Hand-over after the visit to the vegetable growers' cooperative.

They want a battery-powered carrier that straddles crop rows, with four driven and steered wheels and a frame adjustable in track, wheelbase and height. It will carry sprayers, spreaders and seeders round members' farms. They'd take 60 a year, and their own workshop will set and repair them.

**Work**
- Payload 300 kg. Implements bolt on with four M8 bolts in a level row, 150 and 200 mm each side of the middle.
- 6 km/h, and slopes of 15° along the rows fully loaded. It must also climb a 150 mm kerb driving forwards.
- It drives forwards and sideways, and turns on the spot within a 2.8 m headland.
- 48 V, as their implements use. Six hours' work at a mean draw of 480 W.

**Fit**
- Bed systems fix the track at anything from 900 to 1,200 mm. One person changes it in the yard, often weekly.
- Wheelbase from 900 or less to 1,200 or more, in steps. Wheelbase and height are seasonal settings, so a jack is fine.
- At its highest it clears a 1,000 mm crop over the middle 400 mm of the bed. At its lowest it passes a 1.4 m shed door.
- The wheelings are 150 mm wide at the soil.
- For their trailer: at most 2.2 m long, 1.9 m wide and 420 kg empty.

**Conditions**
- Rain, mud, fertiliser and wash-down by hose at low pressure: IP54.
- An emergency stop within reach. With the power off it must stay put on the slope, and they must be able to tow a dead machine.

**Our side**
We're a tube and sheet-metal shop with a small machine shop. We have no moulds or stamping presses, and two fitters with one hoist assemble everything.

The designer's answer:

**What one wheel has to take**

I assume 365 kg empty; the parts come to about 373, which adds 1 % to the sums here. The worst payload position is over one pair of wheels. With the loaded bearer 358 mm behind the middle of a 1,274 mm wheelbase, the rear wheels take 78 % of the payload: (365/2 + 0.78 × 300)/2 × 9.81 = 2.0 kN each. On 15°, with the centre of mass about 1 m up, that rises to about 2.65 kN. Uphill, with 0.05 for rolling, a rear wheel needs (0.27 + 0.05) × 2.65 kN × 0.25 m = 212 N m. To climb a 150 mm kerb, a 500 mm tyre lifts its load on a 229 mm arm, which takes 470 N m. The front wheels' pull saves about 0.5 kN × 0.1 m = 50 N m of that, so 420 remain with the weight spread as on level ground. But the raised nose and the drive's own reaction put about 2.8 kN on each rear wheel by then, which takes nearly 600.

The structure sees something worse. On level ground, a tyre gripping at 0.8 pushes sideways with 1.6 kN at the foot of a leg that is 1,160 mm tall up to the rails, which makes 1.9 kN m.

**Drive in the wheel, steering above it**

Driving sideways needs 90° of steering. A drive shaft from the frame would need a universal joint working at 90°, which can't turn, and a tie-rod linkage locks up well before that. So each wheel gets its own motor and its own steering servo. The steering axis passes through the tyre's middle, so drive force doesn't twist the leg.

The wheel motor is a frameless 1.5 kW unit inside a turned stub axle, with a 72:1 planetary cartridge in the axle's outboard end and the hub running outside it. At 4,600 rpm the wheel turns at 64 rpm, or 6 km/h. The motor's 3.2 N m continuous gives 3.2 × 72 × 0.92 = 210 N m, and its 6.8 N m peak gives 450. The cartridge is rated 250 and 500. A 3 N m spring-applied brake on the motor shaft holds 216 N m at the wheel. Two release screws, reached by a key through the leg cover's grille, free it for towing.

Two thin 120 × 150 ball bearings carry the hub. Their centres are only 31.5 mm apart, so 1.6 kN at the tyre loads each with 1.6 × 250/31.5 = 13 kN. That is the price of a drive that fits inside a 12-inch rim.

For steering, 1.27 N m goes through a 50:1 reducer and an 80:26 spur pair, and the driver caps the result at 170 N m. Scrubbing a standing tyre should take about 100 N m (1.6 kN on a guessed 60 mm arm). The spindle runs in two 32010 taper rollers, back to back, 75 mm between centres. They see 1.6 kN × 0.69 m / 0.075 m = 15 kN, which is light for their size. Travel is ±95° with dowel stops at ±100°, so a looped cable does the job and no slip ring is needed.

For towing, a pin locks each leg straight. It drops through a guide, welded to the side plate of the cage, into a hole in the leg's top, 117 mm from the steering axis. Even the servo's 170 N m would put only 1.45 kN on it: 29 MPa in an 8 mm pin, and about 60 in the guide. One leg top serves all four corners, so it has a second hole, 50 mm from the first. In that one the pin would hold the wheel 25° askew, so whoever sets it must see that the wheel points straight before towing. The four pins are of the same kind as the frame's, and are kept with the brakes' release key. They are loose, and not in the model that follows.

The leg is a welded channel: a 6.35 mm web between 3.42 mm cheeks, 160 wide and 54 deep. Just below the arm it takes 1.6 kN × 0.476 m plus 2.0 kN × 0.1 m, over 5.5 cm³: about 175 MPa. I use S355 there, because S235 leaves too little.

**Three adjustments, two kinds**

Height could come from a telescopic leg. But the leg has only 298 mm between axle and top, and I want 329 mm of travel with overlap besides. So the adjustment goes above the steering: each corner hangs in a welded cage whose posts slide past the frame rails. Eight holes at 47 mm pitch set the height, and holes at 53 mm in the rails set wheelbases of 850 to 1,274 mm in 106 mm steps. Hat-shaped clamps grip each of the sixteen crossings, and a pin through each locks it.

Track changes weekly, so pins would be a nuisance. Four separately sliding corners would also need aligning each time. Instead the frame is two welded halves on square inner tubes, driven by one Tr20x4 screw with right- and left-hand threads. With the wheels steered to 90° they roll sideways as the handwheel turns. The whole range takes 37.5 turns, and the thread holds itself.

The rails are 358 mm apart, so the 1.9 kN m becomes 5.3 kN up on one and down on the other. That is 2.65 kN at each crossing, or 3.2 with the weight. Taking the rail as simply supported gives 0.59 kN m over 3.7 cm³, or 160 MPa, in 38.1 mm stainless tube with a 2.5 mm wall.

The payload sits on a cross bearer that spans up to 842 mm between the inner rails. If all of it lands in the middle, the moment is 0.62 kN m. A 2 mm wall would see about 200 MPa, close to yield for 304, so the rear bearer has 4 mm and sees 120. The front one stays at 2 mm and is not for the full load. The implement's holes are bushed and lie on the neutral axis, and the bearer is bolted down through a lug beside it.

**Making sixty**

Tube is sawn and jig-drilled. Sheet is laser-cut and bent, and round parts are turned. The wheel disc and motor can are spun, since a mandrel is all the tooling they need. The sliding frame is stainless because paint would scrape off; cages, legs and boxes are powder-coated steel. The half frames are welded in place on their own inner tubes and stay with them as a set. Reducers, motors, bearings, tyres, rims and switchgear are bought. Whether two fitters can assemble sixty a year isn't shown: the hours have to be counted on the first machine.

**Power and cables**

The battery is 51.2 V, 60 Ah: 3,072 Wh, or 6.4 h at 480 W. The loaded climb at 6 km/h takes about 2.0 kN × 1.7 m/s = 3.4 kW at the wheels, against the main fuse's 5.1 kW; the third between them has to cover the drives' losses. Battery and controls sit in two steel boxes on rubber mounts, one on each bearer. A 13 mm conduit feeds each corner's driver, and a 16 mm lead loops from there to the leg. Their plugs are coded differently so they can't be swapped. The stop button cuts the contactor, and the brakes close.

**Assembly and service**

The halves slide onto the centre frame, then the screw and bearers go on. Each steering unit is stacked on its spindle, preloaded, and lifted into its cage. The leg and hub drive follow, and the hoist brings each finished corner to the rails. Boxes and conduits come last. For the shorter wheelbases the bearers are moved inward first, because they stand in the cages' way.

**Check against the brief**

- Payload: met on the rear bearer, with the load's centre of mass close to it; an implement that hangs far behind is to be tested. On 15° at 850 mm, the front lifts with a full load 673 × (425 − 268)/300 − 115 = 237 mm behind the bearer. Further back it is missed: that needs front ballast, to be worked out from each implement's weight and overhang. Bolt pattern: met.
- Speed: 6 km/h on the tyre's free diameter, and a few per cent less once the load squashes it; to be tested. To make up for that, the controller lets the motor turn 5 % faster, at 4,830 rpm. That takes 48 × 1.05 = 50.4 V of the battery's 51.2, so the test includes a loaded climb on a low charge. Slope: shared by load, a rear wheel would need 212 N m at the longest wheelbase and up to 222 at 850 mm, against 210. So on a long climb the controller caps the rear wheels at 210 and gives the front ones the rest, about 44 N m each; their grip is to be tested. For a kerb the rear ones keep their 450. Kerb: missed by sums with the full payload on the rear bearer, where a rear wheel needs nearly 600 N m and has 450; with less load, to be tested. Would a ramp do for the growers? If not, motor, driver and cartridge must grow to 600 N m, and the stub axle and hub round them too, but that pulls with 2.4 kN on an edge pressed with only 2.8 × 0.4 + 0.5 × 0.92 = 1.6 kN, so the lugs must hook over the edge, which is to be tested first. If they slip, only a ramp or a smaller load is left.
- Sideways driving: met, but the controller allows only rated torque, 840 N per tyre, to spare the inner tubes. It won't climb kerbs sideways.
- Turning on the spot: met, 2.54 m across the frame's corners.
- Track 900 to 1,200 by one person: met. Wheelbase 850 to 1,274: met.
- Crop clearance: met, 1,129 mm under the lowest bolt in the middle strip. The tool post beside the rear left leg hangs to about 840 mm, outside that strip.
- Shed door: met, 1,249 mm over the cages.
- Wheelings: met, tyre about 103 mm wide.
- Length 1,948 mm and width 1,691 mm over the handwheel at full track: met.
- Mass: I set myself 320 kg, but the parts add up to about 373. My own figure is missed; the 420 kg limit is met, subject to weighing, and leaves about 47 kg for ballast, pins and buttons.
- Run time: met with a new battery, 6.4 h at the stated draw; that leaves only 6 % for ageing. Beyond that it is missed: would the growers replace the battery so early? If not, it must be larger.
- 48 V: met. At the two shortest settings the boxes stand 28 mm apart, which leaves no room for a plug between them. So the implement's socket sits in the control box's right end, beside the hood's cables.
- Holding on the slope: met, at most 187 of 216 N m with the load over the bearer.
- Emergency stop: met from the front at the longer wheelbases, where the only button is about 0.5 m in from the frame's end. At the two shortest it is over 0.7 m in, to be tested. Missed from the rear, where it is out of reach. Each end of the frame needs a stop button too, in series with this one. How their leads follow the sliding halves, and clear the cages at every wheelbase, has to be worked out.
- Towing: the brakes release, and a pin locks each leg straight to its cage. Turning a dead leg to its pin by hand, with the wheel jacked clear, is to be tested.
- IP54: to be tested. Against fertiliser, the zinc-plated bolts in the stainless frame must become stainless ones.

Some weak spots stay open, to be settled before release. The sleeves have 0.95 mm of play on the inner tubes, which lets a wheel wander about 6 mm at the ground, of the 23 mm that the wheelings leave on each side. If the wheels of both sides gripped fully against each other, each inner tube would carry 0.95 kN m. With a 2 mm wall that is spread over 3.1 cm³, about 300 MPa and past yield, and the torque limit guards against it only in sideways driving. So the inner tubes have the rear bearer's 4 mm wall: 120 × 0.95/0.62 = 184 MPa, for about 7 kg more. That is only about a tenth below yield, with a guessed grip and an even split between the tubes, so a frame must be load-tested first. On the 15° slope, with 2.65 kN on a rear wheel, the same grip would give about 240 MPa there and 205 in the rails, past and at yield. Either the steering must be shown to keep the tyres well below that grip, or both tubes must grow. The clamp ears are at yield with 7 N m per bolt, so they need a torque wrench, and S355 in place of S235. Steering has no brake and holds its angle only under power. If the wheels don't stay straight in an emergency stop on the slope, the servo motors need brakes. At the lowest height the end sleeve traps the housing lid, so the frame is set one hole higher for service.

The stop buttons at the frame's ends and the front ballast aren't in the model that follows. I hold back its release for them, for the weak spots above, and for the growers' answers on the kerb and the battery.

design.py (build123d, millimetres) builds the pieces and their assembly, and ends with product, the parts list, where each made piece names the folder of its shop programs. Part 1 of 4:

FILE: design.py
"""Battery carrier that straddles crop rows: four driven and steered wheels under a frame of adjustable track, wheelbase and height."""
import math
from collections import defaultdict, namedtuple

from build123d import *


# ---------------------------------------------------------------- setting; the front is at -x, the right side at +y
TRACK, TRACK_MIN, TRACK_MAX = 1178, 900, 1200
WHEELBASE, WHEELBASE_MIN = 1274, 850
TYRE_D = 500
AXLE_Z = TYRE_D / 2
RAIL_Z = 1160
STEER_RANGE, STEER_STOP = 95, 100
# x side, y side, angle of the valve, and how far the leg's lead hangs toward the middle, inboard and below the hood
CORNERS = {"front left": (-1, -1, 45, (300, 185, 85)), "front right": (-1, 1, 15, (285, 195, 85)), "rear left": (1, -1, 270, (360, -35, 58)), "rear right": (1, 1, 180, (440, 50, 58))}

# ---------------------------------------------------------------- stock and fasteners
GAUGE_20, GAUGE_18, GAUGE_16, GAUGE_13, GAUGE_12, GAUGE_11, GAUGE_10 = 0.91, 1.21, 1.52, 2.28, 2.66, 3.04, 3.42
PLATE_5, PLATE_6, PLATE_10, PLATE_13 = 4.76, 6.35, 9.53, 12.7
Section = namedtuple("Section", "w h wall r")
TUBE = 38.1  # 1.5 inch tube
CAGE_TUBE = Section(TUBE, TUBE, 1.5, 4)
TIE_TUBE = Section(TUBE, TUBE, 1.2, 4)
FRAME_TUBE = Section(TUBE, TUBE, 2, 4)
RAIL_TUBE = Section(TUBE, TUBE, 2.5, 5)
BEARER_TUBE = Section(TUBE, TUBE, 4, 6)  # the rear bearer, which takes the whole payload, and the inner tubes, which wheels that grip against each other bend
SLEEVE_TUBE = Section(44.45, 44.45, 2.7, 5)
SPACER_TUBE = Section(TUBE, 15.875, 1.5, 3)
PITCH = {3: 0.5, 4: 0.7, 5: 0.8, 6: 1, 8: 1.25}
TAP_DRILL = {3: 2.5, 4: 3.3, 5: 4.2, 6: 5, 8: 6.8}
CLEAR = {3: 3.4, 4: 4.5, 5: 5.5, 6: 6.6, 8: 9}
CLINCH_HOLE, BLIND_NUT_HOLE, BLIND_NUT_L = {4: 5.4, 5: 6.4}, 6.4, 11
VENT_D, EDGE = 3.5, 0.5
GASKET_T, GASKET_GAP = 3, 2  # foam, free and squeezed
GASKET_STOP_D, GASKET_HOLE = 8, 7.7
SEAL_WASHER_T, SEAL_WASHER_GAP = 1, 0.8  # free and squeezed
DOWEL_GRIP, PANEL_PLAY = 0.02, 0.3


def ring(circle, count, first=0):
    return [(circle / 2 * math.cos(a), circle / 2 * math.sin(a)) for a in (math.radians(first + 360 * k / count) for k in range(count))]


def grid(x, y):
    return [(a * x, b * y) for a in (-1, 1) for b in (-1, 1)]


# Blind holes: where, diameter or thread size, depth of the thread or reamed part.
Holes = namedtuple("Holes", "at d depth")
# A turned piece along z: where it starts, then (diameter, z at its end) for each step of its outside and of its bore.
Round = namedtuple("Round", "start outside bore")

# ---------------------------------------------------------------- cage: origin under the steering axis, +x toward the middle of the robot
CAGE_L, CAGE_W, CAGE_H, CAGE_Z, CAGE_X = 435, 318, 510, 739, -46.5
CAGE_INSIDE = CAGE_W / 2 - TUBE
POST_X = [CAGE_X + s * (CAGE_L - TUBE) / 2 for s in (-1, 1)]
UPRIGHT_X = [CAGE_X + s * 103 for s in (-1, 1)]
UPRIGHT_L, TIE_L, SPACER_L, SPACER_Z = CAGE_H - 2 * TUBE, 2 * CAGE_INSIDE, 76, 745
SET_PITCH, SET_HOLE, SET_PIN = 47, 9, (8, 95)
POST_HOLES = [RAIL_Z - k * SET_PITCH - CAGE_Z - CAGE_H / 2 for k in range(8)]
DRAIN_D = 8  # through the sill under each upright, so that posts and uprights run dry
CLAMP_L, CLAMP_H, CLAMP_BOLTS, CLAMP_DRAW, CLAMP_PLAY = 92, 2 * (CAGE_Z + CAGE_H - TUBE - RAIL_Z), (37, 38), 0.4, 0.8
CLAMP_T = PLATE_5
SHIM_T = GAUGE_20
RAIL_OFF = (CAGE_W + TUBE) / 2 + SHIM_T

# ---------------------------------------------------------------- frame
RAIL_Y = [TRACK / 2 + s * RAIL_OFF for s in (-1, 1)]
MID_X, END_X = 195, 952
SLEEVE_FROM, SLEEVE_L = TRACK / 2 - 317, 529
END_RAIL_L, MID_RAIL_L = END_X - MID_X - SLEEVE_TUBE.w, 2 * MID_X - SLEEVE_TUBE.w
END_RAIL_X = (END_X + MID_X) / 2
RAIL_STEPS = 4
RAIL_PITCH = (WHEELBASE - WHEELBASE_MIN) / 2 / RAIL_STEPS
RAIL_HOLES = [WHEELBASE / 2 - x - k * RAIL_PITCH - END_RAIL_X for x in POST_X for k in range(RAIL_STEPS + 1)]
INNER_L, INNER_SHIFT, TONGUE_RISE = 990, 22, 0.3
TUBE_BUSH_D, TUBE_BUSH_WALL, TUBE_BUSH_HOLE = 12.7, 1.8, 12.8  # welded in and ground flush wherever a bolt goes through a tube
SLIDE_GAP = 0.2
BEARER_L, BEARER_X, BEARER_Z = 1606, (-329, 358), RAIL_Z + TUBE + SLIDE_GAP
BEARER_LUG, LUG_BOLT = (36, 38), 38
TOOL_HOLES = [s * y for s in (-1, 1) for y in (150, 200)]  # bushed for an implement's four M8 bolts, on the bearer's neutral axis
SPINE_L, STUB_L, SPARE_BEARER_X, SHORT_BEARER_X = 2 * MID_X - TUBE, 170, 275, 115
STUB_X = MID_X + (TUBE + STUB_L) / 2
STUB_HOLES = [abs(x) - LUG_BOLT - STUB_X for x in (*BEARER_X, SPARE_BEARER_X)]
SPINE_HOLES = [s * (SHORT_BEARER_X - LUG_BOLT) for s in (-1, 1)]
SADDLE_L, SADDLE_W, SADDLE_H, SADDLE_PLAY, SADDLE_BOLTS = 76, 112, TUBE + 1.2, 0.7, (44, 24)
TOOL_POST_D, TOOL_POST_WALL, TOOL_POST_L = 28.575, 2, 290
FOOT_L, FOOT_W, MOUNTS, MOUNT_D, MOUNT_H = 130, 38, (50, 88), 25, 20
PLUG_T, GUIDE_L = 3, 10

# ---------------------------------------------------------------- track screw, Tr20x4
SCREW_D, SCREW_LEAD, SCREW_RISE, SCREW_FROM, SCREW_TO = 20, 4, 39, -446, 850
SCREW_PLATE_W, SCREW_PLATE_BOLT, SCREW_PLATE_HOLE = 84, 28, 32.3
BUSH = Round(-30, [(32, 0), (54, 10)], [(20.1, 10)])
BUSH_SCREWS = ring(43, 4, 45)
COLLAR = Round(0, [(32, 14)], [(SCREW_D, 14)])
HANDWHEEL_D, HANDWHEEL_RIM, HANDWHEEL_Y = 188, 15, 820
TRACK_TRAVEL = [(end - TRACK) / 2 for end in (TRACK_MIN, TRACK_MAX)]
NUT_FACE, BUSH_FLANGE, BUSH_NOSE, END_PLAY = RAIL_Y[0] - TUBE / 2, PLATE_6 + BUSH.outside[1][1], -PLATE_6 - BUSH.start, 0.2
# Collars, each as the y of its working face and the way that it points from there: two locate the screw, and two at each nut end the travel
THRUST_COLLARS = [(TUBE / 2 + BUSH_FLANGE + END_PLAY, 1), (TUBE / 2 - BUSH_NOSE - END_PLAY, -1)]
STOP_COLLARS = {s: [(s * (NUT_FACE - BUSH_FLANGE + TRACK_TRAVEL[0]), -s), (s * (NUT_FACE + BUSH_NOSE + TRACK_TRAVEL[1]), s)] for s in (1, -1)}
CROSS_PIN, CROSS_PIN_AT = (5, 30), 7  # spring pins through collars and handwheel
CROSS_PINS = [y + way * CROSS_PIN_AT for y, way in (*THRUST_COLLARS, *STOP_COLLARS[1], *STOP_COLLARS[-1], (HANDWHEEL_Y, 1))]

# ---------------------------------------------------------------- housing, in the cage's frame
HOUSING_X, HOUSING_Z, HOUSING_CHAMFER = (-258, 174), (578, 851), 23
HOUSING_HALF = CAGE_INSIDE - SPACER_TUBE.h
INSIDE_HALF = HOUSING_HALF - GAUGE_13
FLAT_HALF = HOUSING_HALF - HOUSING_CHAMFER
SIDE_Z, LID_T, LID_DROP, TIE_GAP = (598, 826), GAUGE_18, 25, 1.5
FLOOR_SCREW_X, FLOOR_SCREW_Z, FLOOR_FLANGE_X, FLOOR_FLANGE_Z = (-212, -97, 0, 92), 608, (-232, 148), (610, 618)  # the flange's height at its ends and between them
SEAM, RELIEF = 0.3, 1.5  # gap where two sheets butt, and width of a bend relief
END_FLANGE, END_SCREW_IN, END_SCREW_Z, END_FLANGE_Z = 21, 11, (620, 715), (FLOOR_FLANGE_Z[0] + SEAM, 812)
END_TOP = HOUSING_Z[1] - LID_T - GASKET_GAP
END_TOP_HALF, LID_SCREW_Y = 76, 55
FOAM_T, FOAM_SQUEEZE, END_GASKET_W = 4, 1, 18  # foam inside the ends and under the eaves
EAVE_TOP = SIDE_Z[1] + FOAM_T
DRYER_SCREWS = [(s * 18, 680) for s in (-1, 1)]
HOOD_W, HOOD_H, HOOD_D, HOOD_CHAMFER, HOOD_FLANGE = 62, 68, 32, 14, 14
HOOD_SCREWS = [(s * 38, y) for s in (-1, 1) for y in (8, 45)]
HOUSING_HOOD_Z = 785
PORT, PORT_UP = (52, 36, 8), 34.5  # cable opening under a hood: width, height, corner radius; its middle above the hood's mouth
CORE_D, FEED_D, LEAD_D, LANE, SEAL_SLOPE = 8, 13, 16, 16, 40
CORE_PAIR = (-4.5, 4.5)  # the battery's two cores, side by side
CORE_Y, CORE_CLIP_X = 45, 75  # they run beside the spine, under the track screw
FEED_RISE = 34  # of the rear feeds over the middle of the rail
# Where the cables pass each seal, and their sizes
CABLE_SEALS = {"Housing seal A": [(-11, FEED_D), (11, LEAD_D)], "Housing seal B": [(11, FEED_D), (-11, LEAD_D)],
               "Single seal": [(x, CORE_D) for x in CORE_PAIR], "Double seal": [(-LANE, FEED_D), (0, FEED_D)],
               "Triple seal": [(-LANE, FEED_D), (0, FEED_D), *((LANE + x, CORE_D) for x in CORE_PAIR)]}

# ---------------------------------------------------------------- steering drive
DECK_X, DECK_Z, DECK_HALF = (-218, 150), 645, INSIDE_HALF - 0.3
DECK_TOP = DECK_Z + PLATE_13
DECK_SIDE_X, DECK_SIDE_DEPTH = (-106, 0, 106), 14
DECK_WINDOWS = [((-180, 0), (48, 136)), ((-108, -64), (76, 28)), ((-108, 64), (76, 28))]  # middle and size
LEDGE, LEDGE_L, LEDGE_SCREW_X = (19.05, 9.525), 220, 90
LEDGE_Y = INSIDE_HALF - LEDGE[0] / 2
MODULE, GEAR_TEETH, PINION_TEETH, BACKLASH, GEAR_W, GEAR_Z, GEAR_HUB = 2, 80, 26, 0.1, 14, 625, 18
PINION_X = -MODULE * (GEAR_TEETH + PINION_TEETH) / 2
STEER_REDUCTION = 50
LEG_TOP = 548
SPINDLE = Round(-5, [(35.9, 0), (80, 33), (62, GEAR_Z - GEAR_HUB - LEG_TOP), (50.02, 209)], [])  # for 32010 bearings (m5) and an 80 mm lip seal
SPINDLE_BORE, SPINDLE_THREAD = (25, 185), (50, 1.5, 20)
SPINDLE_TAPS, SPINDLE_DOWEL, MAGNET_TAP = Holes(ring(60, 6), 8, 18), Holes([(0, 30)], 8, 13), Holes([(0, 0)], 6, 10)
GEAR_KEY = (14, 9, 36, 5.5)  # DIN 6885 A: width, height, length, depth in the shaft
GEAR = Round(-GEAR_HUB, [(70, 0), (MODULE * (GEAR_TEETH + 2), GEAR_W), (64, 20)], [(50.06, 20)])
GEAR_KEYWAY = 28.8
GEAR_WINDOWS, GEAR_WINDOW_D = ring(112, 10, 18), 25
PINION = Round(0, [(MODULE * (PINION_TEETH + 2), GEAR_W), (19.94, GEAR_W + 3)], [])  # for an ISO 9409-1-31.5 flange
FLANGE_PIN, *PINION_SCREWS = ring(31.5, 8)  # the standard's pin hole and four M5, and the three between them that 64 mm reducers add
PINION_SEAT = GEAR_Z + GEAR_W - DECK_TOP
STOP_R, STOP_D, STOP_L, STOP_PROUD = 68, 8, 18, 5
STOP_ANGLE = STEER_STOP + math.degrees(2 * math.asin(STOP_D / 2 / STOP_R))
DECK_STOPS = [ring(2 * STOP_R, 1, s * STOP_ANGLE)[0] for s in (-1, 1)]
TAPER_Z, TAPER_W = (645, 740), 20
CARRIER = Round(-12, [(91.96, 0), (124, 10), (94, 78.3)], [(79.97, 7.3), (72, 62.3), (79.97, 78.3)])  # for 32010 cups (N7)
CARRIER_SEAT, CARRIER_SCREWS = 92, ring(109, 6, 30)
REDUCER_SEAT, REDUCER_SCREWS, MOTOR_SCREWS, STEER_REDUCER_H = 64, ring(79, 8, 22.5), ring(70, 4, 45), 76  # 64 mm flange reducer, 60 mm servo frame
REDUCER_FLANGE = (86, 4)
SEAL_RING = Round(-13, [(120, 0)], [(84, -10), (100, 0)])
SEAL_RING_SCREWS, FLOOR_HOLE = ring(110, 4, 45), 86
CARRIER_TOP = DECK_TOP + CARRIER.outside[-1][1]
SENSOR_CAP = Round(-30, [(100, 4), (84, 27)], [(94.06, 0), (78, 22), (20, 27)])  # covers the bearings, and centres the angle sensor on their carrier
CAP_TOP, CAP_SCREW_DROP = CARRIER_TOP + SENSOR_CAP.outside[-1][1], 23
MAGNET_H, PILLAR_H = 13, 8
BOARD_T = 1.6
SENSOR_BOARD, SENSOR_HOLES, SENSOR_PLUG = (-19, 45, 28), [(-14, 0), (22, 0)], (37, 0)  # from x, to x, width
DRIVER_X, DRIVER, DRIVER_SCREWS = -193, (40, 150, 182), grid(11, 84)
DRIVER_FACE = DRIVER_X + DRIVER[0] / 2
# The driver's sockets, all on its face toward the hood: y, z, diameter and length
PLUG_D, PLUG_L, PLUG_THREAD = 32, 65, (27, 1.5, 12)
POWER_SOCKETS = [(s * 55, 822, PLUG_THREAD[0], 16) for s in (-1, 1)]
MOTOR_SOCKET, FEED_SOCKET = POWER_SOCKETS  # coded A and B, so that neither takes the other's plug
FEED_DIP = 20  # where the feed crosses under the leg's lead
PLUG_MOUTH = DRIVER_FACE + POWER_SOCKETS[0][3] - PLUG_THREAD[2]
STEER_SOCKET, SENSOR_SOCKET, RESISTOR_SOCKET = (48, 770, 18, 8), (-48, 770, 12, 8), (-58, 682, 14, 8)
RESISTOR_X, RESISTOR, RESISTOR_BODY, RESISTOR_SCREWS = 110, (73, 128, 42), 46, grid(30, 52)  # the deck is its heat sink

# ---------------------------------------------------------------- leg: origin under the steering axis, +y outboard
LEG_W, LEG_BACK, LEG_FACE, ARM_TIP, LEG_GUSSET, CHEEK_FOOT = 160, -142, -88, 68, 42, 242
LEG_INSIDE = LEG_W / 2 - GAUGE_10
NOSE = (14.287, 6.35)
ARM_UNDER = LEG_TOP - PLATE_10 - NOSE[0] - PLATE_6
WEB_BEND, WEB_FOOT_R, WEB_PILOT, TOP_PILOT, TOP_DOWEL_HOLE, ACCESS_D = 10, 68, 100.2, 36.2, 8.1, 15
GLAND_AT, GLAND_D = (-118, 502), 25
# For towing, a pin like the setting pins goes down through a guide on the cage into the leg's top, and locks the steering straight
LOCK_BAR, LOCK_X, LOCK_Z = 19.05, 25, (LEG_TOP + 3, 625)
LOCK_Y = HOUSING_HALF + LOCK_BAR / 2
COVER_SCREWS, LUG_W = [(s * 69, z) for s in (-1, 1) for z in (281, 522)], 15
GRILLE_D, GRILLE_SLOTS, GRILLE_SLOT, GRILLE_PITCH = 100, 6, 9, 16

# ---------------------------------------------------------------- wheel drive: z is the axle, outboard, from the tyre's middle
WHEEL_REDUCTION = 72
AXLE = Round(-82, [(134, -45), (120.02, 17)], [(105.04, -54), (99, -47), (34.98, -37), (28, -34), (100, 17)])  # for 6824 and 6003 bearings
AXLE_TAPS, AXLE_END_TAPS = Holes(ring(118, 8, 22.5), 6, 15), Holes(ring(110, 12), 5, 13)
SHIELD = Round(-95.5, [(99.9, LEG_FACE), (134, -82), (104.96, -79)], [(26, -90), (32.02, -79)])  # a 6002 bearing floats in it, on a wave washer
REAR_BEARING_Z = -88
BRAKE_SCREWS, CAN_SCREWS, ENCODER_SCREWS = ring(64, 3), ring(88, 2), ring(46, 2)
RELEASE_SCREWS, KEY_PORT_D = [(s * 24, s * 20) for s in (-1, 1)], 8
PHASE_D, SIGNAL_D, LEAD_HOLE_D = 4.5, 3, 5  # 6 mm2 phase wires, and the leads of Hall sensors, brake and encoder
PHASE_HOLES, HALL_HOLE = [(x, -43) for x in (-6.5, 0, 6.5)], (14, -41)
SIGNAL_HOLES = {"Hall": (4.5, 6.5), "brake": (-4.5, -7), "encoder": (4.5, -7)}  # in the can's grommet: x, and z from its middle
TERMINAL_Y, TERMINAL_SCREWS = (-85, -107), [(s * 19, -100) for s in (-1, 1)]  # on the web, above the can
TERMINAL_PLUG_Y = TERMINAL_Y[1] - 2
ROTOR_SHAFT = Round(-129, [(7.97, -116), (11.97, -90), (15.01, -79), (19, -75), (29.96, -52), (34, -50), (21, -47), (17.01, -36), (13.97, -14)], [])
SHAFT_FLATS = [(4.98, -116, -95), (5.98, -32, -14)]
WHEEL_BEARING_Z = (-30.5, 1)
# Shim, mud shield, sleeve, inner rings and spacer make one stack on the axle. The shim is peeled until it stands 0.1 proud, and the reducer's flange nips it
HUB_SHIM = Round(AXLE.outside[0][1], [(134, -44.5)], [(120.3, -44.5)])
MUD_SHIELD_Z = HUB_SHIM.outside[0][1]
SEAL_SLEEVE = Round(MUD_SHIELD_Z + GAUGE_16, [(130, WHEEL_BEARING_Z[0])], [(119.98, WHEEL_BEARING_Z[0])])  # hardened and ground track for a 130 mm lip seal
BEARING_SPACER = Round(-14.5, [(128, 1)], [(120.2, 1)])
HUB_SEAT = 149.9
HUB = Round(-41.5, [(170, 28)], [(HUB_SEAT, -14.5), (143, 1), (HUB_SEAT, 28)])
HUB_TAPS = Holes(ring(160, 8), 5, 13)
HUB_FACE, WHEEL_FACE, WHEEL_PILOT = HUB.outside[0][1], 39, 40
DRIVE_PLATE = Round(26, [(HUB_SEAT - 0.06, HUB_FACE), (170, 33), (148, WHEEL_FACE), (WHEEL_PILOT, 46)], [(136, HUB_FACE), (24, 46)])
OUTPUT_SCREWS, OUTPUT_DOWEL, WHEEL_SCREWS = ring(70, 10), ring(70, 1, 18), ring(120, 8, 22.5)
OUTPUT_DOWEL_HOLE = 6.2  # the pilot centres the plate, and the dowel only clocks it
COUNTERBORE = (11, 6.5)
CAN_D, CAN_PILLAR, CAN_BEND, CAN_PORT = 134, 40, 5, (-114, 25)
CAN_END = SHIELD.start - CAN_PILLAR - GAUGE_16
CAN_GASKET_BORE = 128.6
RIM_D, RIM_HALF, RIM_T, BEAD_R, BEAD_HALF, WELL_R = 328, 41, 2.5, 152, 35, 129.5
VALVE_HOLE = 11.3  # for a TR412 valve
DISC_BEND, DISC_HOLE = 5, WHEEL_PILOT + 0.3
DISC = [(0, WHEEL_FACE), (86, WHEEL_FACE), (87, 9), (WELL_R - RIM_T - GAUGE_11, 5), (WELL_R - RIM_T - GAUGE_11, -10)]  # its inner face: radius, z
WHEEL_CAP_D, WHEEL_CAP_RECESS = 147, (41, 4.5)
TYRE_HALF, LUG_H, LUG_PAIRS = 51, 13, 13

# ---------------------------------------------------------------- boxes: origin at the middle of the bottom
BOX_D, BOX_L, BOX_H, BOX_CHAMFER, BOX_FLANGE = 202, 426, 233, 22, 17
BOX_Z = BEARER_Z + TUBE / 2 + PLATE_6 + MOUNT_H
BOX_RIM = BOX_H - GAUGE_16 - GASKET_GAP
BOX_INSIDE = BOX_L / 2 - GAUGE_16
BOX_SCREW_IN = 10.5
BOX_SIDE_SCREWS = [(s * (BOX_D / 2 - BOX_SCREW_IN), y) for s in (-1, 1) for y in (-185, 0, 185)]
BOX_LID_SCREWS = BOX_SIDE_SCREWS + [(0, s * (BOX_L / 2 - BOX_SCREW_IN)) for s in (-1, 1)]
BOX_HOOD_Z = 152
PANEL, PANEL_Z, WINDOW, WINDOW_RISE = (408, 200), 125, (360, 140), 12
PANEL_STUDS = [(y, s * 91) for y in (-192, 0, 192) for s in (-1, 1)]
PANEL_X = -BOX_D / 2 - GASKET_GAP - GAUGE_16
SWITCH_Z = 188
METER_Y, METER, METER_HOLE = 122, (82, 44), (74, 36)
SWITCHES = {"Start button": (54, 16), "Key switch": (-21, 22), "Stop button": (-100, 22), "Reset button": (-158, 22)}  # y, hole
GEAR_PLATE = (150, 380)
GEAR_TOP = GAUGE_16 + PLATE_6
# Switchgear on the gear plate: middle, body size, and whether its ears lie along x
SWITCHGEAR = {"Main fuse": ((0, 170), (116, 36, 38), True), "Contactor": ((-28, 120), (56, 56, 62), True),
              "Control fuse": ((46, 138), (30, 18, 20), True), "Precharge relay": ((46, 110), (30, 28, 30), True),
              "Distribution block": ((0, 42), (104, 64, 36), True), "Converter": ((-22, -40), (70, 72, 32), True),
              "Receiver": ((52, -40), (28, 46, 16), False)}
EAR, EAR_T = 14, 4.5
CONTROLLER, CONTROLLER_Y, CONTROLLER_HOLES = (130, 80), -143, grid(60, 35)
CONTROLLER_PLUGS = {"supply": (-44, 30), "stop": (-22, 30), "buttons": (0, 30), "bus": (22, 30), "radio": (43, 30)}
ANTENNA_AT, ANTENNA, ANTENNA_THREAD = (45, -40), (46, 12), 12
OUTLET_AT, OUTLET_D = (66, 100), 22  # x and z of the implement's socket in the control box's right end
BATTERY, PAD_T, PAD_GAP = (164, 386, 222), 6, 4  # 14 litres
BATTERY_FEET, BATTERY_FOOT_D = grid(55, 150), 14
BATTERY_RECESS = (110, 45, 57)  # at each end, for terminals and a handle


def ears(name):
    _, (w, l, _), along_x = SWITCHGEAR[name]
    return [(s * (w + EAR) / 2, 0) if along_x else (0, s * (l + EAR) / 2) for s in (-1, 1)]


GEAR_PLATE_TAPS = [(at[0] + x, at[1] + y) for name, (at, _, _) in SWITCHGEAR.items() for x, y in ears(name)]

# ================================================================ sketches and cutters that several pieces share
UP = (Align.CENTER, Align.CENTER, Align.MIN)
DOWN = (Align.CENTER, Align.CENTER, Align.MAX)


def tube_section(s):
    with BuildSketch() as section:
        RectangleRounded(s.w, s.h, s.r)
        RectangleRounded(s.w - 2 * s.wall, s.h - 2 * s.wall, s.r - s.wall, mode=Mode.SUBTRACT)
    return section.sketch


def outline(points, plane=Plane.XY):
    with BuildSketch(plane) as sketch:
        Polygon(*points, align=None)
    return sketch.sketch


def strip(path, t, r, plane):
    """The section of a bent sheet: path is one of its faces, and the metal lies to the left of it."""
    ways = [(Vector(b) - Vector(a)).normalized() for a, b in zip(path, path[1:])]
    lefts = [Vector(-w.Y, w.X) for w in (ways[0], *ways, ways[-1])]
    other = [Vector(p) + (a + b) * (t / (1 + a.dot(b))) for p, a, b in zip(path, lefts, lefts[1:])]
    with BuildSketch(plane) as section:
        Polygon(*path, *[(p.X, p.Y) for p in other[::-1]], align=None)
        for k in range(1, len(path) - 1):
            near, far = (r + t, r) if ways[k - 1].cross(ways[k]).Z > 0 else (r, r + t)
            fillet(section.vertices().sort_by_distance(Vector(path[k]))[0], near)
            fillet(section.vertices().sort_by_distance(other[k])[0], far)
    return section.sketch


def contour(shape):
    """Half the section of a turned piece as (radius, z) corners, with every outer edge chamfered."""
    def steps(rows):
        return [(d / 2, z) for (d, to), start in zip(rows, (shape.start, *(z for _, z in rows))) for z in (start, to)]
    corners = steps(shape.outside) + steps(shape.bore or [(0, shape.outside[-1][1])])[::-1]
    points = []
    for a, b, c in zip(corners[-1:] + corners, corners, corners[1:] + corners[:1]):
        before, after = math.dist(a, b), math.dist(b, c)
        if b[0] and (b[0] - a[0]) * (c[1] - b[1]) > (b[1] - a[1]) * (c[0] - b[0]) and min(before, after) > 1.5 * EDGE:
            points += [tuple(v + (u - v) * EDGE / far for u, v in zip(end, b)) for end, far in ((a, before), (c, after))]
        else:
            points.append(b)
    return points


def half_section(shape):
    return outline(contour(shape), Plane.XZ)


def drilled(d, depth, wide=0, wide_depth=0):
    """A blind hole down from z = 0 with the drill's point; its upper part is tapped or reamed to wide."""
    upper = [(wide / 2, 0), (wide / 2, -wide_depth), (d / 2, -wide_depth)] if wide else [(d / 2, 0)]
    with BuildPart() as hole:
        revolve(outline([(0, 0), *upper, (d / 2, -depth), (0, -depth - d / 2 / math.tan(math.radians(59)))], Plane.XZ), Axis.Z)
    return hole.part


def tapped(size, depth):
    return drilled(TAP_DRILL[size], depth + 3 * PITCH[size], size, depth)


def reamed(d, depth):
    return drilled(d - 0.2, depth + 0.5, d - DOWEL_GRIP, depth)


def under(z):
    """The plane of a face that looks down; a pattern on it is given flipped."""
    return Plane((0, 0, z), (1, 0, 0), (0, 0, -1))


def flipped(points):
    return [(x, -y) for x, y in points]


def gear_outline(teeth):
    """Involute teeth of 20 degrees, the first of them on +x."""
    pitch = MODULE * teeth / 2
    base, root, tip = pitch * math.cos(math.radians(20)), pitch - 1.25 * MODULE, pitch + MODULE
    involute = lambda r: math.tan(a := math.acos(min(base / r, 1))) - a
    half = lambda r: (math.pi * MODULE / 2 - BACKLASH) / (2 * pitch) + involute(pitch) - involute(r)
    at = lambda r, a: (r * math.cos(a), r * math.sin(a))
    radii = [root + (tip - root) * f for f in (0, 0.2, 0.45, 0.7, 1)]
    with BuildSketch() as sketch:
        with BuildLine():
            for a in (2 * math.pi * k / teeth for k in range(teeth)):
                Spline([at(r, a - half(r)) for r in radii])
                RadiusArc(at(tip, a - half(tip)), at(tip, a + half(tip)), -tip)
                Spline([at(r, a + half(r)) for r in radii[::-1]])
                RadiusArc(at(root, a + half(root)), at(root, a + 2 * math.pi / teeth - half(root)), -root)
        make_face()
    return sketch.sketch


def d_bore(d, flat, z):
    with BuildSketch(Plane.XY.offset(z)) as sketch:
        Circle(d / 2)
        with Locations((flat + d / 2, 0)):
            Rectangle(d, d, mode=Mode.SUBTRACT)
    return sketch.sketch


def cut_tube(section, length, across_y=(), across_x=(), d=SET_HOLE, vent=False, mitred=False):
    """A length of tube along z about its middle, with holes through both walls; a mitred one is longest at +x."""
    with BuildPart() as tube:
        extrude(tube_section(section), length / 2, both=True)
        if mitred:
            for s in (-1, 1):
                split(bisect_by=Plane((0, 0, s * (length - section.w) / 2), z_dir=(1, 0, -s)), keep=Keep.TOP)
        if across_y:
            with Locations([Location((0, 0, z), (90, 0, 0)) for z in across_y]):
                Hole(d / 2)
        if across_x:
            with Locations([Location((0, 0, z), (0, 90, 0)) for z in across_x]):
                Hole(d / 2)
        if vent:  # lets the air out while it is welded
            with Locations(Location((0, -section.h / 2, 0), (90, 0, 0))):
                Hole(VENT_D / 2, 2 * section.wall)
    return tube.part


def turned(shape):
    with BuildPart() as piece:
        revolve(half_section(shape), Axis.Z)
    return piece.part


# ================================================================ frame
def make_end_rail():
    return cut_tube(RAIL_TUBE, END_RAIL_L, RAIL_HOLES)


def make_middle_rail():
    return cut_tube(RAIL_TUBE, MID_RAIL_L, (-SCREW_PLATE_BOLT, SCREW_PLATE_BOLT), d=TUBE_BUSH_HOLE)


def make_sleeve():
    return cut_tube(SLEEVE_TUBE, SLEEVE_L)


def make_inner_tube():
    return cut_tube(BEARER_TUBE, INNER_L)


def make_spine():
    return cut_tube(FRAME_TUBE, SPINE_L, (-SCREW_PLATE_BOLT, SCREW_PLATE_BOLT), SPINE_HOLES, TUBE_BUSH_HOLE)


def make_spine_stub():
    return cut_tube(FRAME_TUBE, STUB_L, STUB_HOLES, d=TUBE_BUSH_HOLE)


def make_bearer():
    return cut_tube(BEARER_TUBE, BEARER_L, across_x=TOOL_HOLES, d=TUBE_BUSH_HOLE)


def make_front_bearer():
    return cut_tube(FRAME_TUBE, BEARER_L, across_x=TOOL_HOLES, d=TUBE_BUSH_HOLE)


def make_bearer_lug():
    """The bearer's middle is the origin, and the lug lies toward +x."""
    with BuildPart() as lug:
        with BuildSketch() as blank:
            with Locations((TUBE / 2, 0)):
                Rectangle(*BEARER_LUG, align=(Align.MIN, Align.CENTER))
            fillet(blank.vertices().group_by(Axis.X)[-1], 8)
        extrude(amount=PLATE_10)
        with Locations((LUG_BOLT, 0)):
            Hole(CLEAR[8] / 2)
    return lug.part


def make_tube_bush():
    with BuildPart() as bush:
        Cylinder(TUBE_BUSH_D / 2, TUBE)
        Hole(TUBE_BUSH_D / 2 - TUBE_BUSH_WALL)
    return bush.part


def make_tool_post():
    with BuildPart() as post:
        Cylinder(TOOL_POST_D / 2, TOOL_POST_L, align=DOWN)
        Hole(TOOL_POST_D / 2 - TOOL_POST_WALL)
    return post.part


def make_box_foot():
    with BuildPart() as foot:
        with BuildSketch():
            RectangleRounded(FOOT_L, FOOT_W, 6)
        extrude(amount=PLATE_6)
        with Locations((-MOUNTS[0], 0), (MOUNTS[0], 0)):
            Hole(6 / 2)
    return foot.part


def hat(wide, half, foot, top):
    return [(-wide / 2, foot), (-half, foot), (-half, top), (half, top), (half, foot), (wide / 2, foot)]


def make_saddle():
    with BuildPart() as saddle:
        extrude(strip(hat(SADDLE_W, TUBE / 2 + SADDLE_PLAY, 0, SADDLE_H), GAUGE_12, GAUGE_12, Plane.XZ), SADDLE_L / 2, both=True)
        with Locations(grid(*SADDLE_BOLTS)):
            Hole(CLEAR[8] / 2)
        with Locations(Location((0, 0, SADDLE_H / 2), (0, 90, 0))):
            Hole(6 / 2)
    return saddle.part


def make_saddle_plate():
    with BuildPart() as plate:
        with BuildSketch():
            RectangleRounded(SADDLE_W, SADDLE_L, 4)
        extrude(amount=PLATE_5)
        with Locations(grid(*SADDLE_BOLTS)):
            Hole(CLEAR[8] / 2)
    return plate.part


def clamp(wide, length, plane):
    """One half of a cross clamp: a hat round a tube whose middle is the origin. Its flanges stop short of the other half's, so that the bolts squeeze the tubes:
    at 7 N m each they grip with 15 kN."""
    with BuildPart() as half:
        extrude(strip(hat(wide, TUBE / 2 + CLAMP_PLAY, CLAMP_DRAW - TUBE / 2, TUBE / 2), CLAMP_T, CLAMP_T, plane), length / 2, both=True)
        with Locations(grid(*CLAMP_BOLTS)):
            Hole(CLEAR[8] / 2)
        Hole(SET_HOLE / 2)
    return half.part


def make_rail_clamp():
    return clamp(CLAMP_H, CLAMP_L, Plane.YZ)


def make_post_clamp():
    return clamp(CLAMP_L, CLAMP_H, Plane.XZ)


def make_clamp_shim():
    with BuildPart() as shim:
        with BuildSketch():
            RectangleRounded(CLAMP_L, CLAMP_H, 2)
        extrude(amount=SHIM_T)
        with Locations(grid(*CLAMP_BOLTS)):
            Hole(CLEAR[8] / 2)
        Hole(SET_HOLE / 2)
    return shim.part


def make_screw_plate():
    with BuildPart() as plate:
        with BuildSketch() as blank:
            Polygon((-SCREW_PLATE_W / 2, -SCREW_RISE - 16), (SCREW_PLATE_W / 2, -SCREW_RISE - 16), (SCREW_PLATE_W / 2, -22), (22, 28), (-22, 28), (-SCREW_PLATE_W / 2, -22), align=None)
            fillet(blank.vertices(), 6)
        extrude(amount=-PLATE_6)
        Hole(SCREW_PLATE_HOLE / 2)
        with Locations((-SCREW_PLATE_BOLT, -SCREW_RISE), (SCREW_PLATE_BOLT, -SCREW_RISE)):
            Hole(CLEAR[8] / 2)
        with Locations(BUSH_SCREWS):
            Hole(5 / 2)
    return plate.part


def make_screw_bush():
    with BuildPart() as bush:
        revolve(half_section(BUSH), Axis.Z)
        with Locations(BUSH_SCREWS):
            Hole(CLEAR[5] / 2)
    return bush.part


# ================================================================ cage and housing
def make_cage_post():
    return cut_tube(CAGE_TUBE, CAGE_H, POST_HOLES, mitred=True)


def make_cage_bar():
    return cut_tube(CAGE_TUBE, CAGE_L, mitred=True)


def make_cage_sill():
    return cut_tube(CAGE_TUBE, CAGE_L, across_x=[x - CAGE_X for x in UPRIGHT_X], d=DRAIN_D, mitred=True)


def make_cage_upright():
    return cut_tube(CAGE_TUBE, UPRIGHT_L, vent=True)


def make_cage_tie():
    return cut_tube(TIE_TUBE, TIE_L, vent=True)


def make_cage_spacer():
    return cut_tube(SPACER_TUBE, SPACER_L)


def make_lock_guide():
    """Square bar with the towing pin's hole down its middle; its top is at z = 0."""
    with BuildPart() as guide:
        Box(LOCK_BAR, LOCK_BAR, LOCK_Z[1] - LOCK_Z[0], align=DOWN)
        Hole(SET_HOLE / 2)
    return guide.part


END_SCREW_X = (HOUSING_X[0] + END_SCREW_IN, HOUSING_X[1] - END_SCREW_IN)
FLOOR_SCREWS = [(x, FLOOR_SCREW_Z) for x in FLOOR_SCREW_X]
END_SCREWS = [(x, z) for x in END_SCREW_X for z in END_SCREW_Z]
DECK_SCREWS = [(x, DECK_Z + PLATE_13 / 2) for x in DECK_SIDE_X]


def make_side_plate():
    with BuildPart() as plate:
        with BuildSketch():
            with Locations((sum(HOUSING_X) / 2, sum(SIDE_Z) / 2)):
                RectangleRounded(HOUSING_X[1] - HOUSING_X[0], SIDE_Z[1] - SIDE_Z[0], 1.5)
        extrude(amount=GAUGE_13 / 2, both=True)
        with Locations(FLOOR_SCREWS + END_SCREWS):
            Hole(CLEAR[5] / 2)
        with Locations(DECK_SCREWS):
            Hole(CLEAR[6] / 2)
    return plate.part


def make_ledge():
    with BuildPart() as ledge:
        Box(LEDGE_L, *LEDGE, align=UP)
        with Locations((-LEDGE_SCREW_X, 0), (LEDGE_SCREW_X, 0)):
            Hole(CLEAR[8] / 2)
    return ledge.part


def make_housing_floor():
    knee, spans = INSIDE_HALF - FLAT_HALF, ((HOUSING_X[0] + GAUGE_16, HOUSING_X[1] - GAUGE_16), FLOOR_FLANGE_X)
    with BuildPart() as floor:
        for (start, end), top in zip(spans, (z - HOUSING_Z[0] for z in FLOOR_FLANGE_Z)):
            path = [(-INSIDE_HALF, top), (-INSIDE_HALF, knee), (-FLAT_HALF, 0), (FLAT_HALF, 0), (INSIDE_HALF, knee), (INSIDE_HALF, top)]
            extrude(strip(path, GAUGE_16, GAUGE_16, Plane.YZ.offset(start)), end - start, dir=(1, 0, 0))
        Hole(FLOOR_HOLE / 2)
        with Locations(SEAL_RING_SCREWS):
            Hole(CLINCH_HOLE[4] / 2)
        with Locations([Location((x, 0, z - HOUSING_Z[0]), (90, 0, 0)) for x, z in FLOOR_SCREWS]):
            Hole(CLINCH_HOLE[5] / 2)
    return floor.part


def hood_port(z):
    """The cable opening and the four nut holes for a hood whose mouth lies at that height."""
    with BuildSketch() as port:
        with Locations((0, z + PORT_UP)):
            RectangleRounded(*PORT)
        with Locations([(x, z + y) for x, y in HOOD_SCREWS]):
            Circle(BLIND_NUT_HOLE / 2)
    return port.sketch


def both_sides(half):
    return outline(half + [(-x, y) for x, y in half[::-1]])


def under_lid(gap):
    """The eave and the knee of a line that keeps that far from side plate and lid, from the side inward."""
    wall, roof, slope = INSIDE_HALF - gap, HOUSING_Z[1] - LID_T - gap, FLAT_HALF + HOUSING_Z[1] - (LID_T + gap) * math.sqrt(2)
    return [(wall, slope - wall), (slope - roof, roof)]


def make_housing_end():
    """x across, y up, flanges toward +z. It fills the housing's section, but for a relief at each end of its bends."""
    wall, half, top = INSIDE_HALF - SEAM, INSIDE_HALF - 2 * GAUGE_16 - 0.5, END_TOP - 2 * GAUGE_16 - 0.5
    low, high, beside = END_FLANGE_Z[0] - RELIEF, END_FLANGE_Z[1] + RELIEF, END_TOP_HALF + RELIEF
    eave, knee = under_lid(SEAM)
    side = [(FLAT_HALF, HOUSING_Z[0]), (wall, HOUSING_Z[0] + wall - FLAT_HALF), (wall, low), (half, low), (half, high), (wall, high), eave, knee, (beside, knee[1]), (beside, top)]
    channel = [(-INSIDE_HALF, END_FLANGE), (-INSIDE_HALF, 0), (INSIDE_HALF, 0), (INSIDE_HALF, END_FLANGE)]
    with BuildPart() as end:
        extrude(both_sides(side), GAUGE_16, dir=(0, 0, 1))
        extrude(strip(channel, GAUGE_16, GAUGE_16, Plane.XZ.offset(-END_FLANGE_Z[0])), END_FLANGE_Z[1] - END_FLANGE_Z[0], dir=(0, 1, 0))
        extrude(strip([(top - 5, 0), (END_TOP, 0), (END_TOP, END_FLANGE)], GAUGE_16, GAUGE_16, Plane.YZ), END_TOP_HALF, both=True)
        with Locations([Location((0, z, END_SCREW_IN), (0, 90, 0)) for z in END_SCREW_Z]):
            Hole(CLINCH_HOLE[5] / 2)
        with Locations([Location((s * LID_SCREW_Y, END_TOP, END_SCREW_IN), (90, 0, 0)) for s in (-1, 1)]):
            Hole(CLINCH_HOLE[5] / 2, 5)
    return end.part


def make_end_gasket():
    """A U on an end's inner face: it covers the reliefs, and presses on floor, side plates and lid."""
    floor, flange, roof = HOUSING_Z[0] + GAUGE_16 - FOAM_SQUEEZE, INSIDE_HALF - GAUGE_16, END_TOP - GAUGE_16
    foot = FLAT_HALF - (GAUGE_16 - FOAM_SQUEEZE) * math.tan(math.radians(22.5))
    eave, knee = under_lid(-FOAM_SQUEEZE)
    rim = [(foot, floor), (flange + FOAM_SQUEEZE, floor + flange + FOAM_SQUEEZE - foot), (flange + FOAM_SQUEEZE, END_FLANGE_Z[0]), (flange, END_FLANGE_Z[0]), (flange, END_FLANGE_Z[1]),
           (eave[0], END_FLANGE_Z[1]), eave, knee, (END_TOP_HALF, knee[1]), (END_TOP_HALF, roof)]
    inner, slope = flange - END_GASKET_W, END_GASKET_W * math.tan(math.radians(22.5))
    window = [(END_TOP_HALF - 8, roof), (END_TOP_HALF - 8, roof - slope), (inner, roof - slope - inner + END_TOP_HALF - 8), (inner, floor + END_GASKET_W + inner - foot + slope), (foot - slope, floor + END_GASKET_W)]
    with BuildPart() as gasket:
        extrude(both_sides(rim + window), FOAM_T, dir=(0, 0, 1))
    return gasket.part


def make_eave_gasket():
    with BuildPart() as gasket:
        Box(HOUSING_X[1] - HOUSING_X[0] - 2 * (GAUGE_16 + FOAM_T), EAVE_TOP - END_FLANGE_Z[1], FOAM_T, align=UP)
    return gasket.part


def make_cable_end():
    plain = make_housing_end()
    with BuildPart() as end:
        add(plain)
        extrude(hood_port(HOUSING_HOOD_Z), GAUGE_16, mode=Mode.SUBTRACT)
        with Locations(DRYER_SCREWS):
            Hole(CLEAR[4] / 2)
    return end.part


def make_housing_lid():
    path = [(FLAT_HALF + LID_DROP, -LID_DROP), (FLAT_HALF, 0), (-FLAT_HALF, 0), (-FLAT_HALF - LID_DROP, -LID_DROP)]
    with BuildPart() as lid:
        extrude(strip(path, LID_T, LID_T, Plane.YZ.offset(HOUSING_X[0])), HOUSING_X[1] - HOUSING_X[0], dir=(1, 0, 0))
        with Locations([(x, s * LID_SCREW_Y) for x in END_SCREW_X for s in (-1, 1)]):
            Hole(CLEAR[5] / 2)
    return lid.part


def make_lid_gasket():
    with BuildPart() as gasket:
        Box(2 * END_TOP_HALF, 16, GASKET_T, align=UP)
        with Locations((-LID_SCREW_Y, 0), (LID_SCREW_Y, 0)):
            Hole(GASKET_HOLE / 2)
    return gasket.part


def make_hood():
    """Lies on a wall at z = 0, with its mouth at y = 0."""
    half, tip, knee = HOOD_W / 2, HOOD_W / 2 + HOOD_FLANGE, HOOD_H - HOOD_CHAMFER
    roof = [(HOOD_H, 0.3), (HOOD_H, HOOD_D - HOOD_CHAMFER), (knee, HOOD_D), (0, HOOD_D)]
    side = [(0, 0), (knee, 0), (knee, 4), (HOOD_H, 4), (HOOD_H, HOOD_D - HOOD_CHAMFER), (knee + 3, HOOD_D - 3), (knee - 2, HOOD_D - 3), (knee - 2, HOOD_D), (0, HOOD_D)]
    with BuildPart() as hood:
        extrude(strip(hat(2 * tip, half - GAUGE_18, 0, HOOD_D - GAUGE_18), GAUGE_18, GAUGE_18, Plane.XZ), HOOD_H, dir=(0, 1, 0))
        extrude(outline(side, Plane.YZ), tip, both=True, mode=Mode.INTERSECT)
        extrude(strip(roof, GAUGE_18, GAUGE_18, Plane.YZ), half - 2 * GAUGE_18 - 0.3, both=True)
        with Locations(HOOD_SCREWS):
            Hole(CLEAR[4] / 2)
    return hood.part


# ================================================================ steering drive
DECK_TAPS = {6: CARRIER_SCREWS, 8: grid(LEDGE_SCREW_X, LEDGE_Y), 4: [(PINION_X + x, y) for x, y in REDUCER_SCREWS],
             5: [(middle + x, y) for middle, screws in ((DRIVER_X, DRIVER_SCREWS), (RESISTOR_X, RESISTOR_SCREWS)) for x, y in screws]}


def make_deck():
    side_tap = tapped(6, DECK_SIDE_DEPTH)
    with BuildPart() as deck:
        with BuildSketch():
            with Locations((sum(DECK_X) / 2, 0)):
                RectangleRounded(DECK_X[1] - DECK_X[0], 2 * DECK_HALF, 10)
            for middle, size in DECK_WINDOWS:
                with Locations(middle):
                    RectangleRounded(*size, 10, mode=Mode.SUBTRACT)
        extrude(amount=PLATE_13)
        for x, d in ((0, CARRIER_SEAT), (PINION_X, REDUCER_SEAT)):
            with Locations((x, 0, PLATE_13)):
                CounterSinkHole(d / 2, d / 2 + EDGE, counter_sink_angle=90)
        for size, places in DECK_TAPS.items():
            with Locations(places):
                Hole(size / 2)
        with Locations(DECK_STOPS):
            Hole((STOP_D - DOWEL_GRIP) / 2)
        with Locations([Location((x, s * DECK_HALF, PLATE_13 / 2), (-90 * s, 0, 0)) for x in DECK_SIDE_X for s in (-1, 1)]):
            add(side_tap, mode=Mode.SUBTRACT)
    return deck.part


def cap_screws(radius, top):
    return [Location((0, s * radius, top - CAP_SCREW_DROP), (-90 * s, 0, 0)) for s in (-1, 1)]


def make_bearing_carrier():
    outside, top = CARRIER.outside[-1]
    with BuildPart() as carrier:
        revolve(half_section(CARRIER), Axis.Z)
        with Locations(CARRIER_SCREWS):
            Hole(CLEAR[6] / 2)
        with Locations(cap_screws(outside / 2, top)):
            Hole(4 / 2, 15)
    return carrier.part


GEAR_KEY_Z = GEAR_Z - GEAR_HUB - LEG_TOP + 1 + GEAR_KEY[2] / 2


def make_spindle():
    bore, tap, dowel, magnet = drilled(*SPINDLE_BORE), tapped(*SPINDLE_TAPS[1:]), reamed(*SPINDLE_DOWEL[1:]), tapped(*MAGNET_TAP[1:])
    journal, top = SPINDLE.outside[-1]
    with BuildPart() as spindle:
        revolve(half_section(SPINDLE), Axis.Z)
        with Locations(under(SPINDLE.start)):
            add(bore, mode=Mode.SUBTRACT)
        with Locations(under(0)):
            with Locations(flipped(SPINDLE_TAPS.at)):
                add(tap, mode=Mode.SUBTRACT)
            with Locations(flipped(SPINDLE_DOWEL.at)):
                add(dowel, mode=Mode.SUBTRACT)
        with Locations((0, 0, top)):
            add(magnet, mode=Mode.SUBTRACT)
        with BuildSketch(Plane.YZ.offset(journal / 2 - GEAR_KEY[3])):
            with Locations((0, GEAR_KEY_Z)):
                SlotOverall(GEAR_KEY[2], GEAR_KEY[0], rotation=90)
        extrude(amount=GEAR_KEY[3], mode=Mode.SUBTRACT)
    return spindle.part


def toothed(blank, teeth):
    length, profile = blank.outside[-1][1] - blank.start, Pos(0, 0, blank.start) * gear_outline(teeth)
    with BuildPart() as wheel:
        extrude(profile, length, dir=(0, 0, 1))
        revolve(half_section(blank._replace(outside=[(d + 0.02 * (z == GEAR_W), z) for d, z in blank.outside])), Axis.Z, mode=Mode.INTERSECT)
    return wheel.part


def make_steering_gear():
    blank = toothed(GEAR, GEAR_TEETH)
    with BuildPart() as gear:
        add(blank)
        with Locations((0, 0, GEAR.start)):
            Box(GEAR_KEYWAY, GEAR_KEY[0], GEAR.outside[-1][1] - GEAR.start, align=(Align.MIN, Align.CENTER, Align.MIN), mode=Mode.SUBTRACT)
        with Locations(GEAR_WINDOWS):
            Hole(GEAR_WINDOW_D / 2)
        with Locations((STOP_R, 0)):
            Hole((STOP_D - DOWEL_GRIP) / 2)
    return gear.part


def make_pinion():
    blank = toothed(PINION, PINION_TEETH)
    with BuildPart() as pinion:
        add(blank)
        with Locations(PINION_SCREWS):
            Hole(CLEAR[5] / 2)
    return pinion.part


def make_seal_ring():
    with BuildPart() as seal_ring:
        revolve(half_section(SEAL_RING), Axis.Z)
        with Locations(SEAL_RING_SCREWS):
            Hole(CLEAR[4] / 2)
    return seal_ring.part


def make_sensor_cap():
    with BuildPart() as cap:
        revolve(half_section(SENSOR_CAP), Axis.Z)
        with Locations([(x, y, SENSOR_CAP.outside[-1][1]) for x, y in SENSOR_HOLES]):
            Hole(3 / 2, 8)
        with Locations(cap_screws(SENSOR_CAP.outside[0][0] / 2, 0)):
            Hole(CLEAR[4] / 2, 5)
    return cap.part


def make_sensor_board():
    first, last, wide = SENSOR_BOARD
    with BuildPart() as board:
        with Locations(((first + last) / 2, 0)):
            Box(last - first, wide, BOARD_T, align=UP)
        with Locations(SENSOR_HOLES):
            Hole(3.2 / 2)
    return board.part

# ================================================================ leg
def make_leg_top():
    with BuildPart() as top:
        with Locations((0, (LEG_BACK + ARM_TIP) / 2)):
            Box(2 * LEG_INSIDE, ARM_TIP - LEG_BACK, PLATE_10, align=DOWN)
        Hole(TOP_PILOT / 2)
        with Locations(SPINDLE_TAPS.at):
            Hole(CLEAR[8] / 2)
        with Locations(SPINDLE_DOWEL.at + flipped(SPINDLE_DOWEL.at)):
            Hole(TOP_DOWEL_HOLE / 2)
        with Locations((-LOCK_X, -LOCK_Y), (LOCK_X, -LOCK_Y)):
            Hole(SET_HOLE / 2)
    return top.part


def make_leg_cheek():
    """x outboard, y up."""
    points = [(LEG_BACK, CHEEK_FOOT), (LEG_FACE, CHEEK_FOOT), (LEG_FACE, ARM_UNDER - LEG_GUSSET), (LEG_FACE + LEG_GUSSET, ARM_UNDER), (ARM_TIP, ARM_UNDER), (ARM_TIP, LEG_TOP), (LEG_BACK, LEG_TOP)]
    with BuildPart() as cheek:
        with BuildSketch() as blank:
            Polygon(*points, align=None)
            fillet([blank.vertices().sort_by_distance(Vector(p))[0] for p in points[2:4]], WEB_BEND)
        extrude(amount=GAUGE_10 / 2, both=True)
    return cheek.part


def make_gland_cheek():
    plain = make_leg_cheek()
    with BuildPart() as cheek:
        add(plain)
        with Locations(GLAND_AT):
            Hole((GLAND_D + PANEL_PLAY) / 2)
    return cheek.part


def make_leg_web():
    """Carries the wheel drive, and runs on under the arm; origin on the axle. Its round foot runs out to the cheeks on tangents."""
    arm, foot = ARM_UNDER - AXLE_Z, CHEEK_FOOT - AXLE_Z
    path = [(LEG_FACE, foot), (LEG_FACE, arm - LEG_GUSSET), (LEG_FACE + LEG_GUSSET, arm), (ARM_TIP, arm)]
    touch = math.atan2(foot, LEG_INSIDE) - math.acos(WEB_FOOT_R / math.hypot(LEG_INSIDE, foot))
    x, z = WEB_FOOT_R * math.cos(touch), WEB_FOOT_R * math.sin(touch)
    face = Plane.XZ.offset(-LEG_FACE)
    with BuildPart() as web:
        extrude(strip(path, PLATE_6, WEB_BEND, Plane.YZ), LEG_INSIDE, both=True)
        with BuildSketch(face):
            Circle(WEB_FOOT_R)
            Polygon((x, z), (LEG_INSIDE, foot), (-LEG_INSIDE, foot), (-x, z), align=None)
        extrude(amount=PLATE_6)
        with Locations(face):
            Hole(WEB_PILOT / 2)
            with Locations(AXLE_TAPS.at):
                Hole(CLEAR[6] / 2)
            with Locations(flipped(TERMINAL_SCREWS)):
                Hole(4 / 2)
        with Locations(SPINDLE_TAPS.at):
            Hole(ACCESS_D / 2, LEG_TOP)
    return web.part


def make_leg_nose():
    with BuildPart() as nose:
        Box(2 * LEG_INSIDE, *NOSE[::-1])
    return nose.part


def make_cover_lug():
    with BuildPart() as lug:
        with BuildSketch():
            Circle(LUG_W / 2)
            Rectangle(LEG_INSIDE - COVER_SCREWS[-1][0], LUG_W, align=(Align.MIN, Align.CENTER))
        extrude(amount=PLATE_6 / 2, both=True)
        Hole(5 / 2)
    return lug.part


def make_leg_cover():
    with BuildPart() as cover:
        with BuildSketch():
            Circle(LEG_W / 2)
            Rectangle(LEG_W, LEG_TOP - AXLE_Z, align=(Align.CENTER, Align.MIN))
        extrude(amount=GAUGE_16)
        with BuildSketch():
            with GridLocations(GRILLE_PITCH, 0, GRILLE_SLOTS, 1):
                Rectangle(GRILLE_SLOT, GRILLE_D)
            Circle(GRILLE_D / 2, mode=Mode.INTERSECT)
        extrude(amount=GAUGE_16, mode=Mode.SUBTRACT)
        with Locations([(x, z - AXLE_Z) for x, z in COVER_SCREWS]):
            Hole(CLEAR[5] / 2)
    return cover.part


# ================================================================ wheel drive
def make_stub_axle():
    flange_tap, end_tap = tapped(*AXLE_TAPS[1:]), tapped(*AXLE_END_TAPS[1:])
    with BuildPart() as axle:
        revolve(half_section(AXLE), Axis.Z)
        with Locations(under(AXLE.start)):
            with Locations(flipped(AXLE_TAPS.at)):
                add(flange_tap, mode=Mode.SUBTRACT)
        with Locations([(x, y, AXLE.outside[-1][1]) for x, y in AXLE_END_TAPS.at]):
            add(end_tap, mode=Mode.SUBTRACT)
    return axle.part


SHIELD_TAPS = Holes(BRAKE_SCREWS + CAN_SCREWS, 4, 11)


def make_end_shield():
    tap = tapped(*SHIELD_TAPS[1:])
    with BuildPart() as shield:
        revolve(half_section(SHIELD), Axis.Z)
        with Locations(AXLE_TAPS.at):
            Hole(CLEAR[6] / 2, 200)
        with Locations(*PHASE_HOLES, HALL_HOLE):
            Hole(LEAD_HOLE_D / 2, 200)
        with Locations(under(SHIELD.start)):
            with Locations(flipped(SHIELD_TAPS.at)):
                add(tap, mode=Mode.SUBTRACT)
    return shield.part


def make_rotor_shaft():
    with BuildPart() as shaft:
        revolve(half_section(ROTOR_SHAFT), Axis.Z)
        for flat, start, end in SHAFT_FLATS:
            with Locations((flat, 0, start)):
                Box(5, 20, end - start, align=(Align.MIN, Align.CENTER, Align.MIN), mode=Mode.SUBTRACT)
    return shaft.part


def make_bearing_spacer():
    return turned(BEARING_SPACER)


def make_seal_sleeve():
    return turned(SEAL_SLEEVE)


def make_mud_shield():
    """Stands still close to the hub's end, and keeps soil off the seal."""
    with BuildPart() as shield:
        Cylinder(HUB.outside[0][0] / 2, GAUGE_16, align=UP)
        Hole(HUB_SHIM.bore[0][0] / 2)
    return shield.part


def make_hub():
    tap = tapped(*HUB_TAPS[1:])
    with BuildPart() as hub:
        revolve(half_section(HUB), Axis.Z)
        with Locations([(x, y, HUB_FACE) for x, y in HUB_TAPS.at]):
            add(tap, mode=Mode.SUBTRACT)
    return hub.part


def make_drive_plate():
    with BuildPart() as plate:
        revolve(half_section(DRIVE_PLATE), Axis.Z)
        with Locations(HUB_TAPS.at):
            Hole(CLEAR[5] / 2, 200)
        with Locations([(x, y, WHEEL_FACE) for x, y in OUTPUT_SCREWS]):
            CounterBoreHole(CLEAR[6] / 2, COUNTERBORE[0] / 2, COUNTERBORE[1])
        with Locations(WHEEL_SCREWS):
            Hole(8 / 2, 200)
        with Locations(OUTPUT_DOWEL):
            Hole(OUTPUT_DOWEL_HOLE / 2, 200)
    return plate.part


CAN = [(0, CAN_END + GAUGE_16), (CAN_D / 2 - GAUGE_16, CAN_END + GAUGE_16), (CAN_D / 2 - GAUGE_16, LEG_FACE - PLATE_6 - GASKET_GAP)]  # its inner face


def make_motor_can():
    with BuildPart() as can:
        revolve(strip(CAN[::-1], GAUGE_16, CAN_BEND, Plane.XZ), Axis.Z)
        with Locations(CAN_SCREWS):
            Hole(CLEAR[4] / 2, 200)
        with Locations(RELEASE_SCREWS):
            Hole(KEY_PORT_D / 2, 200)
        with Locations(Location((0, -CAN_D / 2, CAN_PORT[0]), (90, 0, 0))):
            Hole(CAN_PORT[1] / 2, 8)
    return can.part
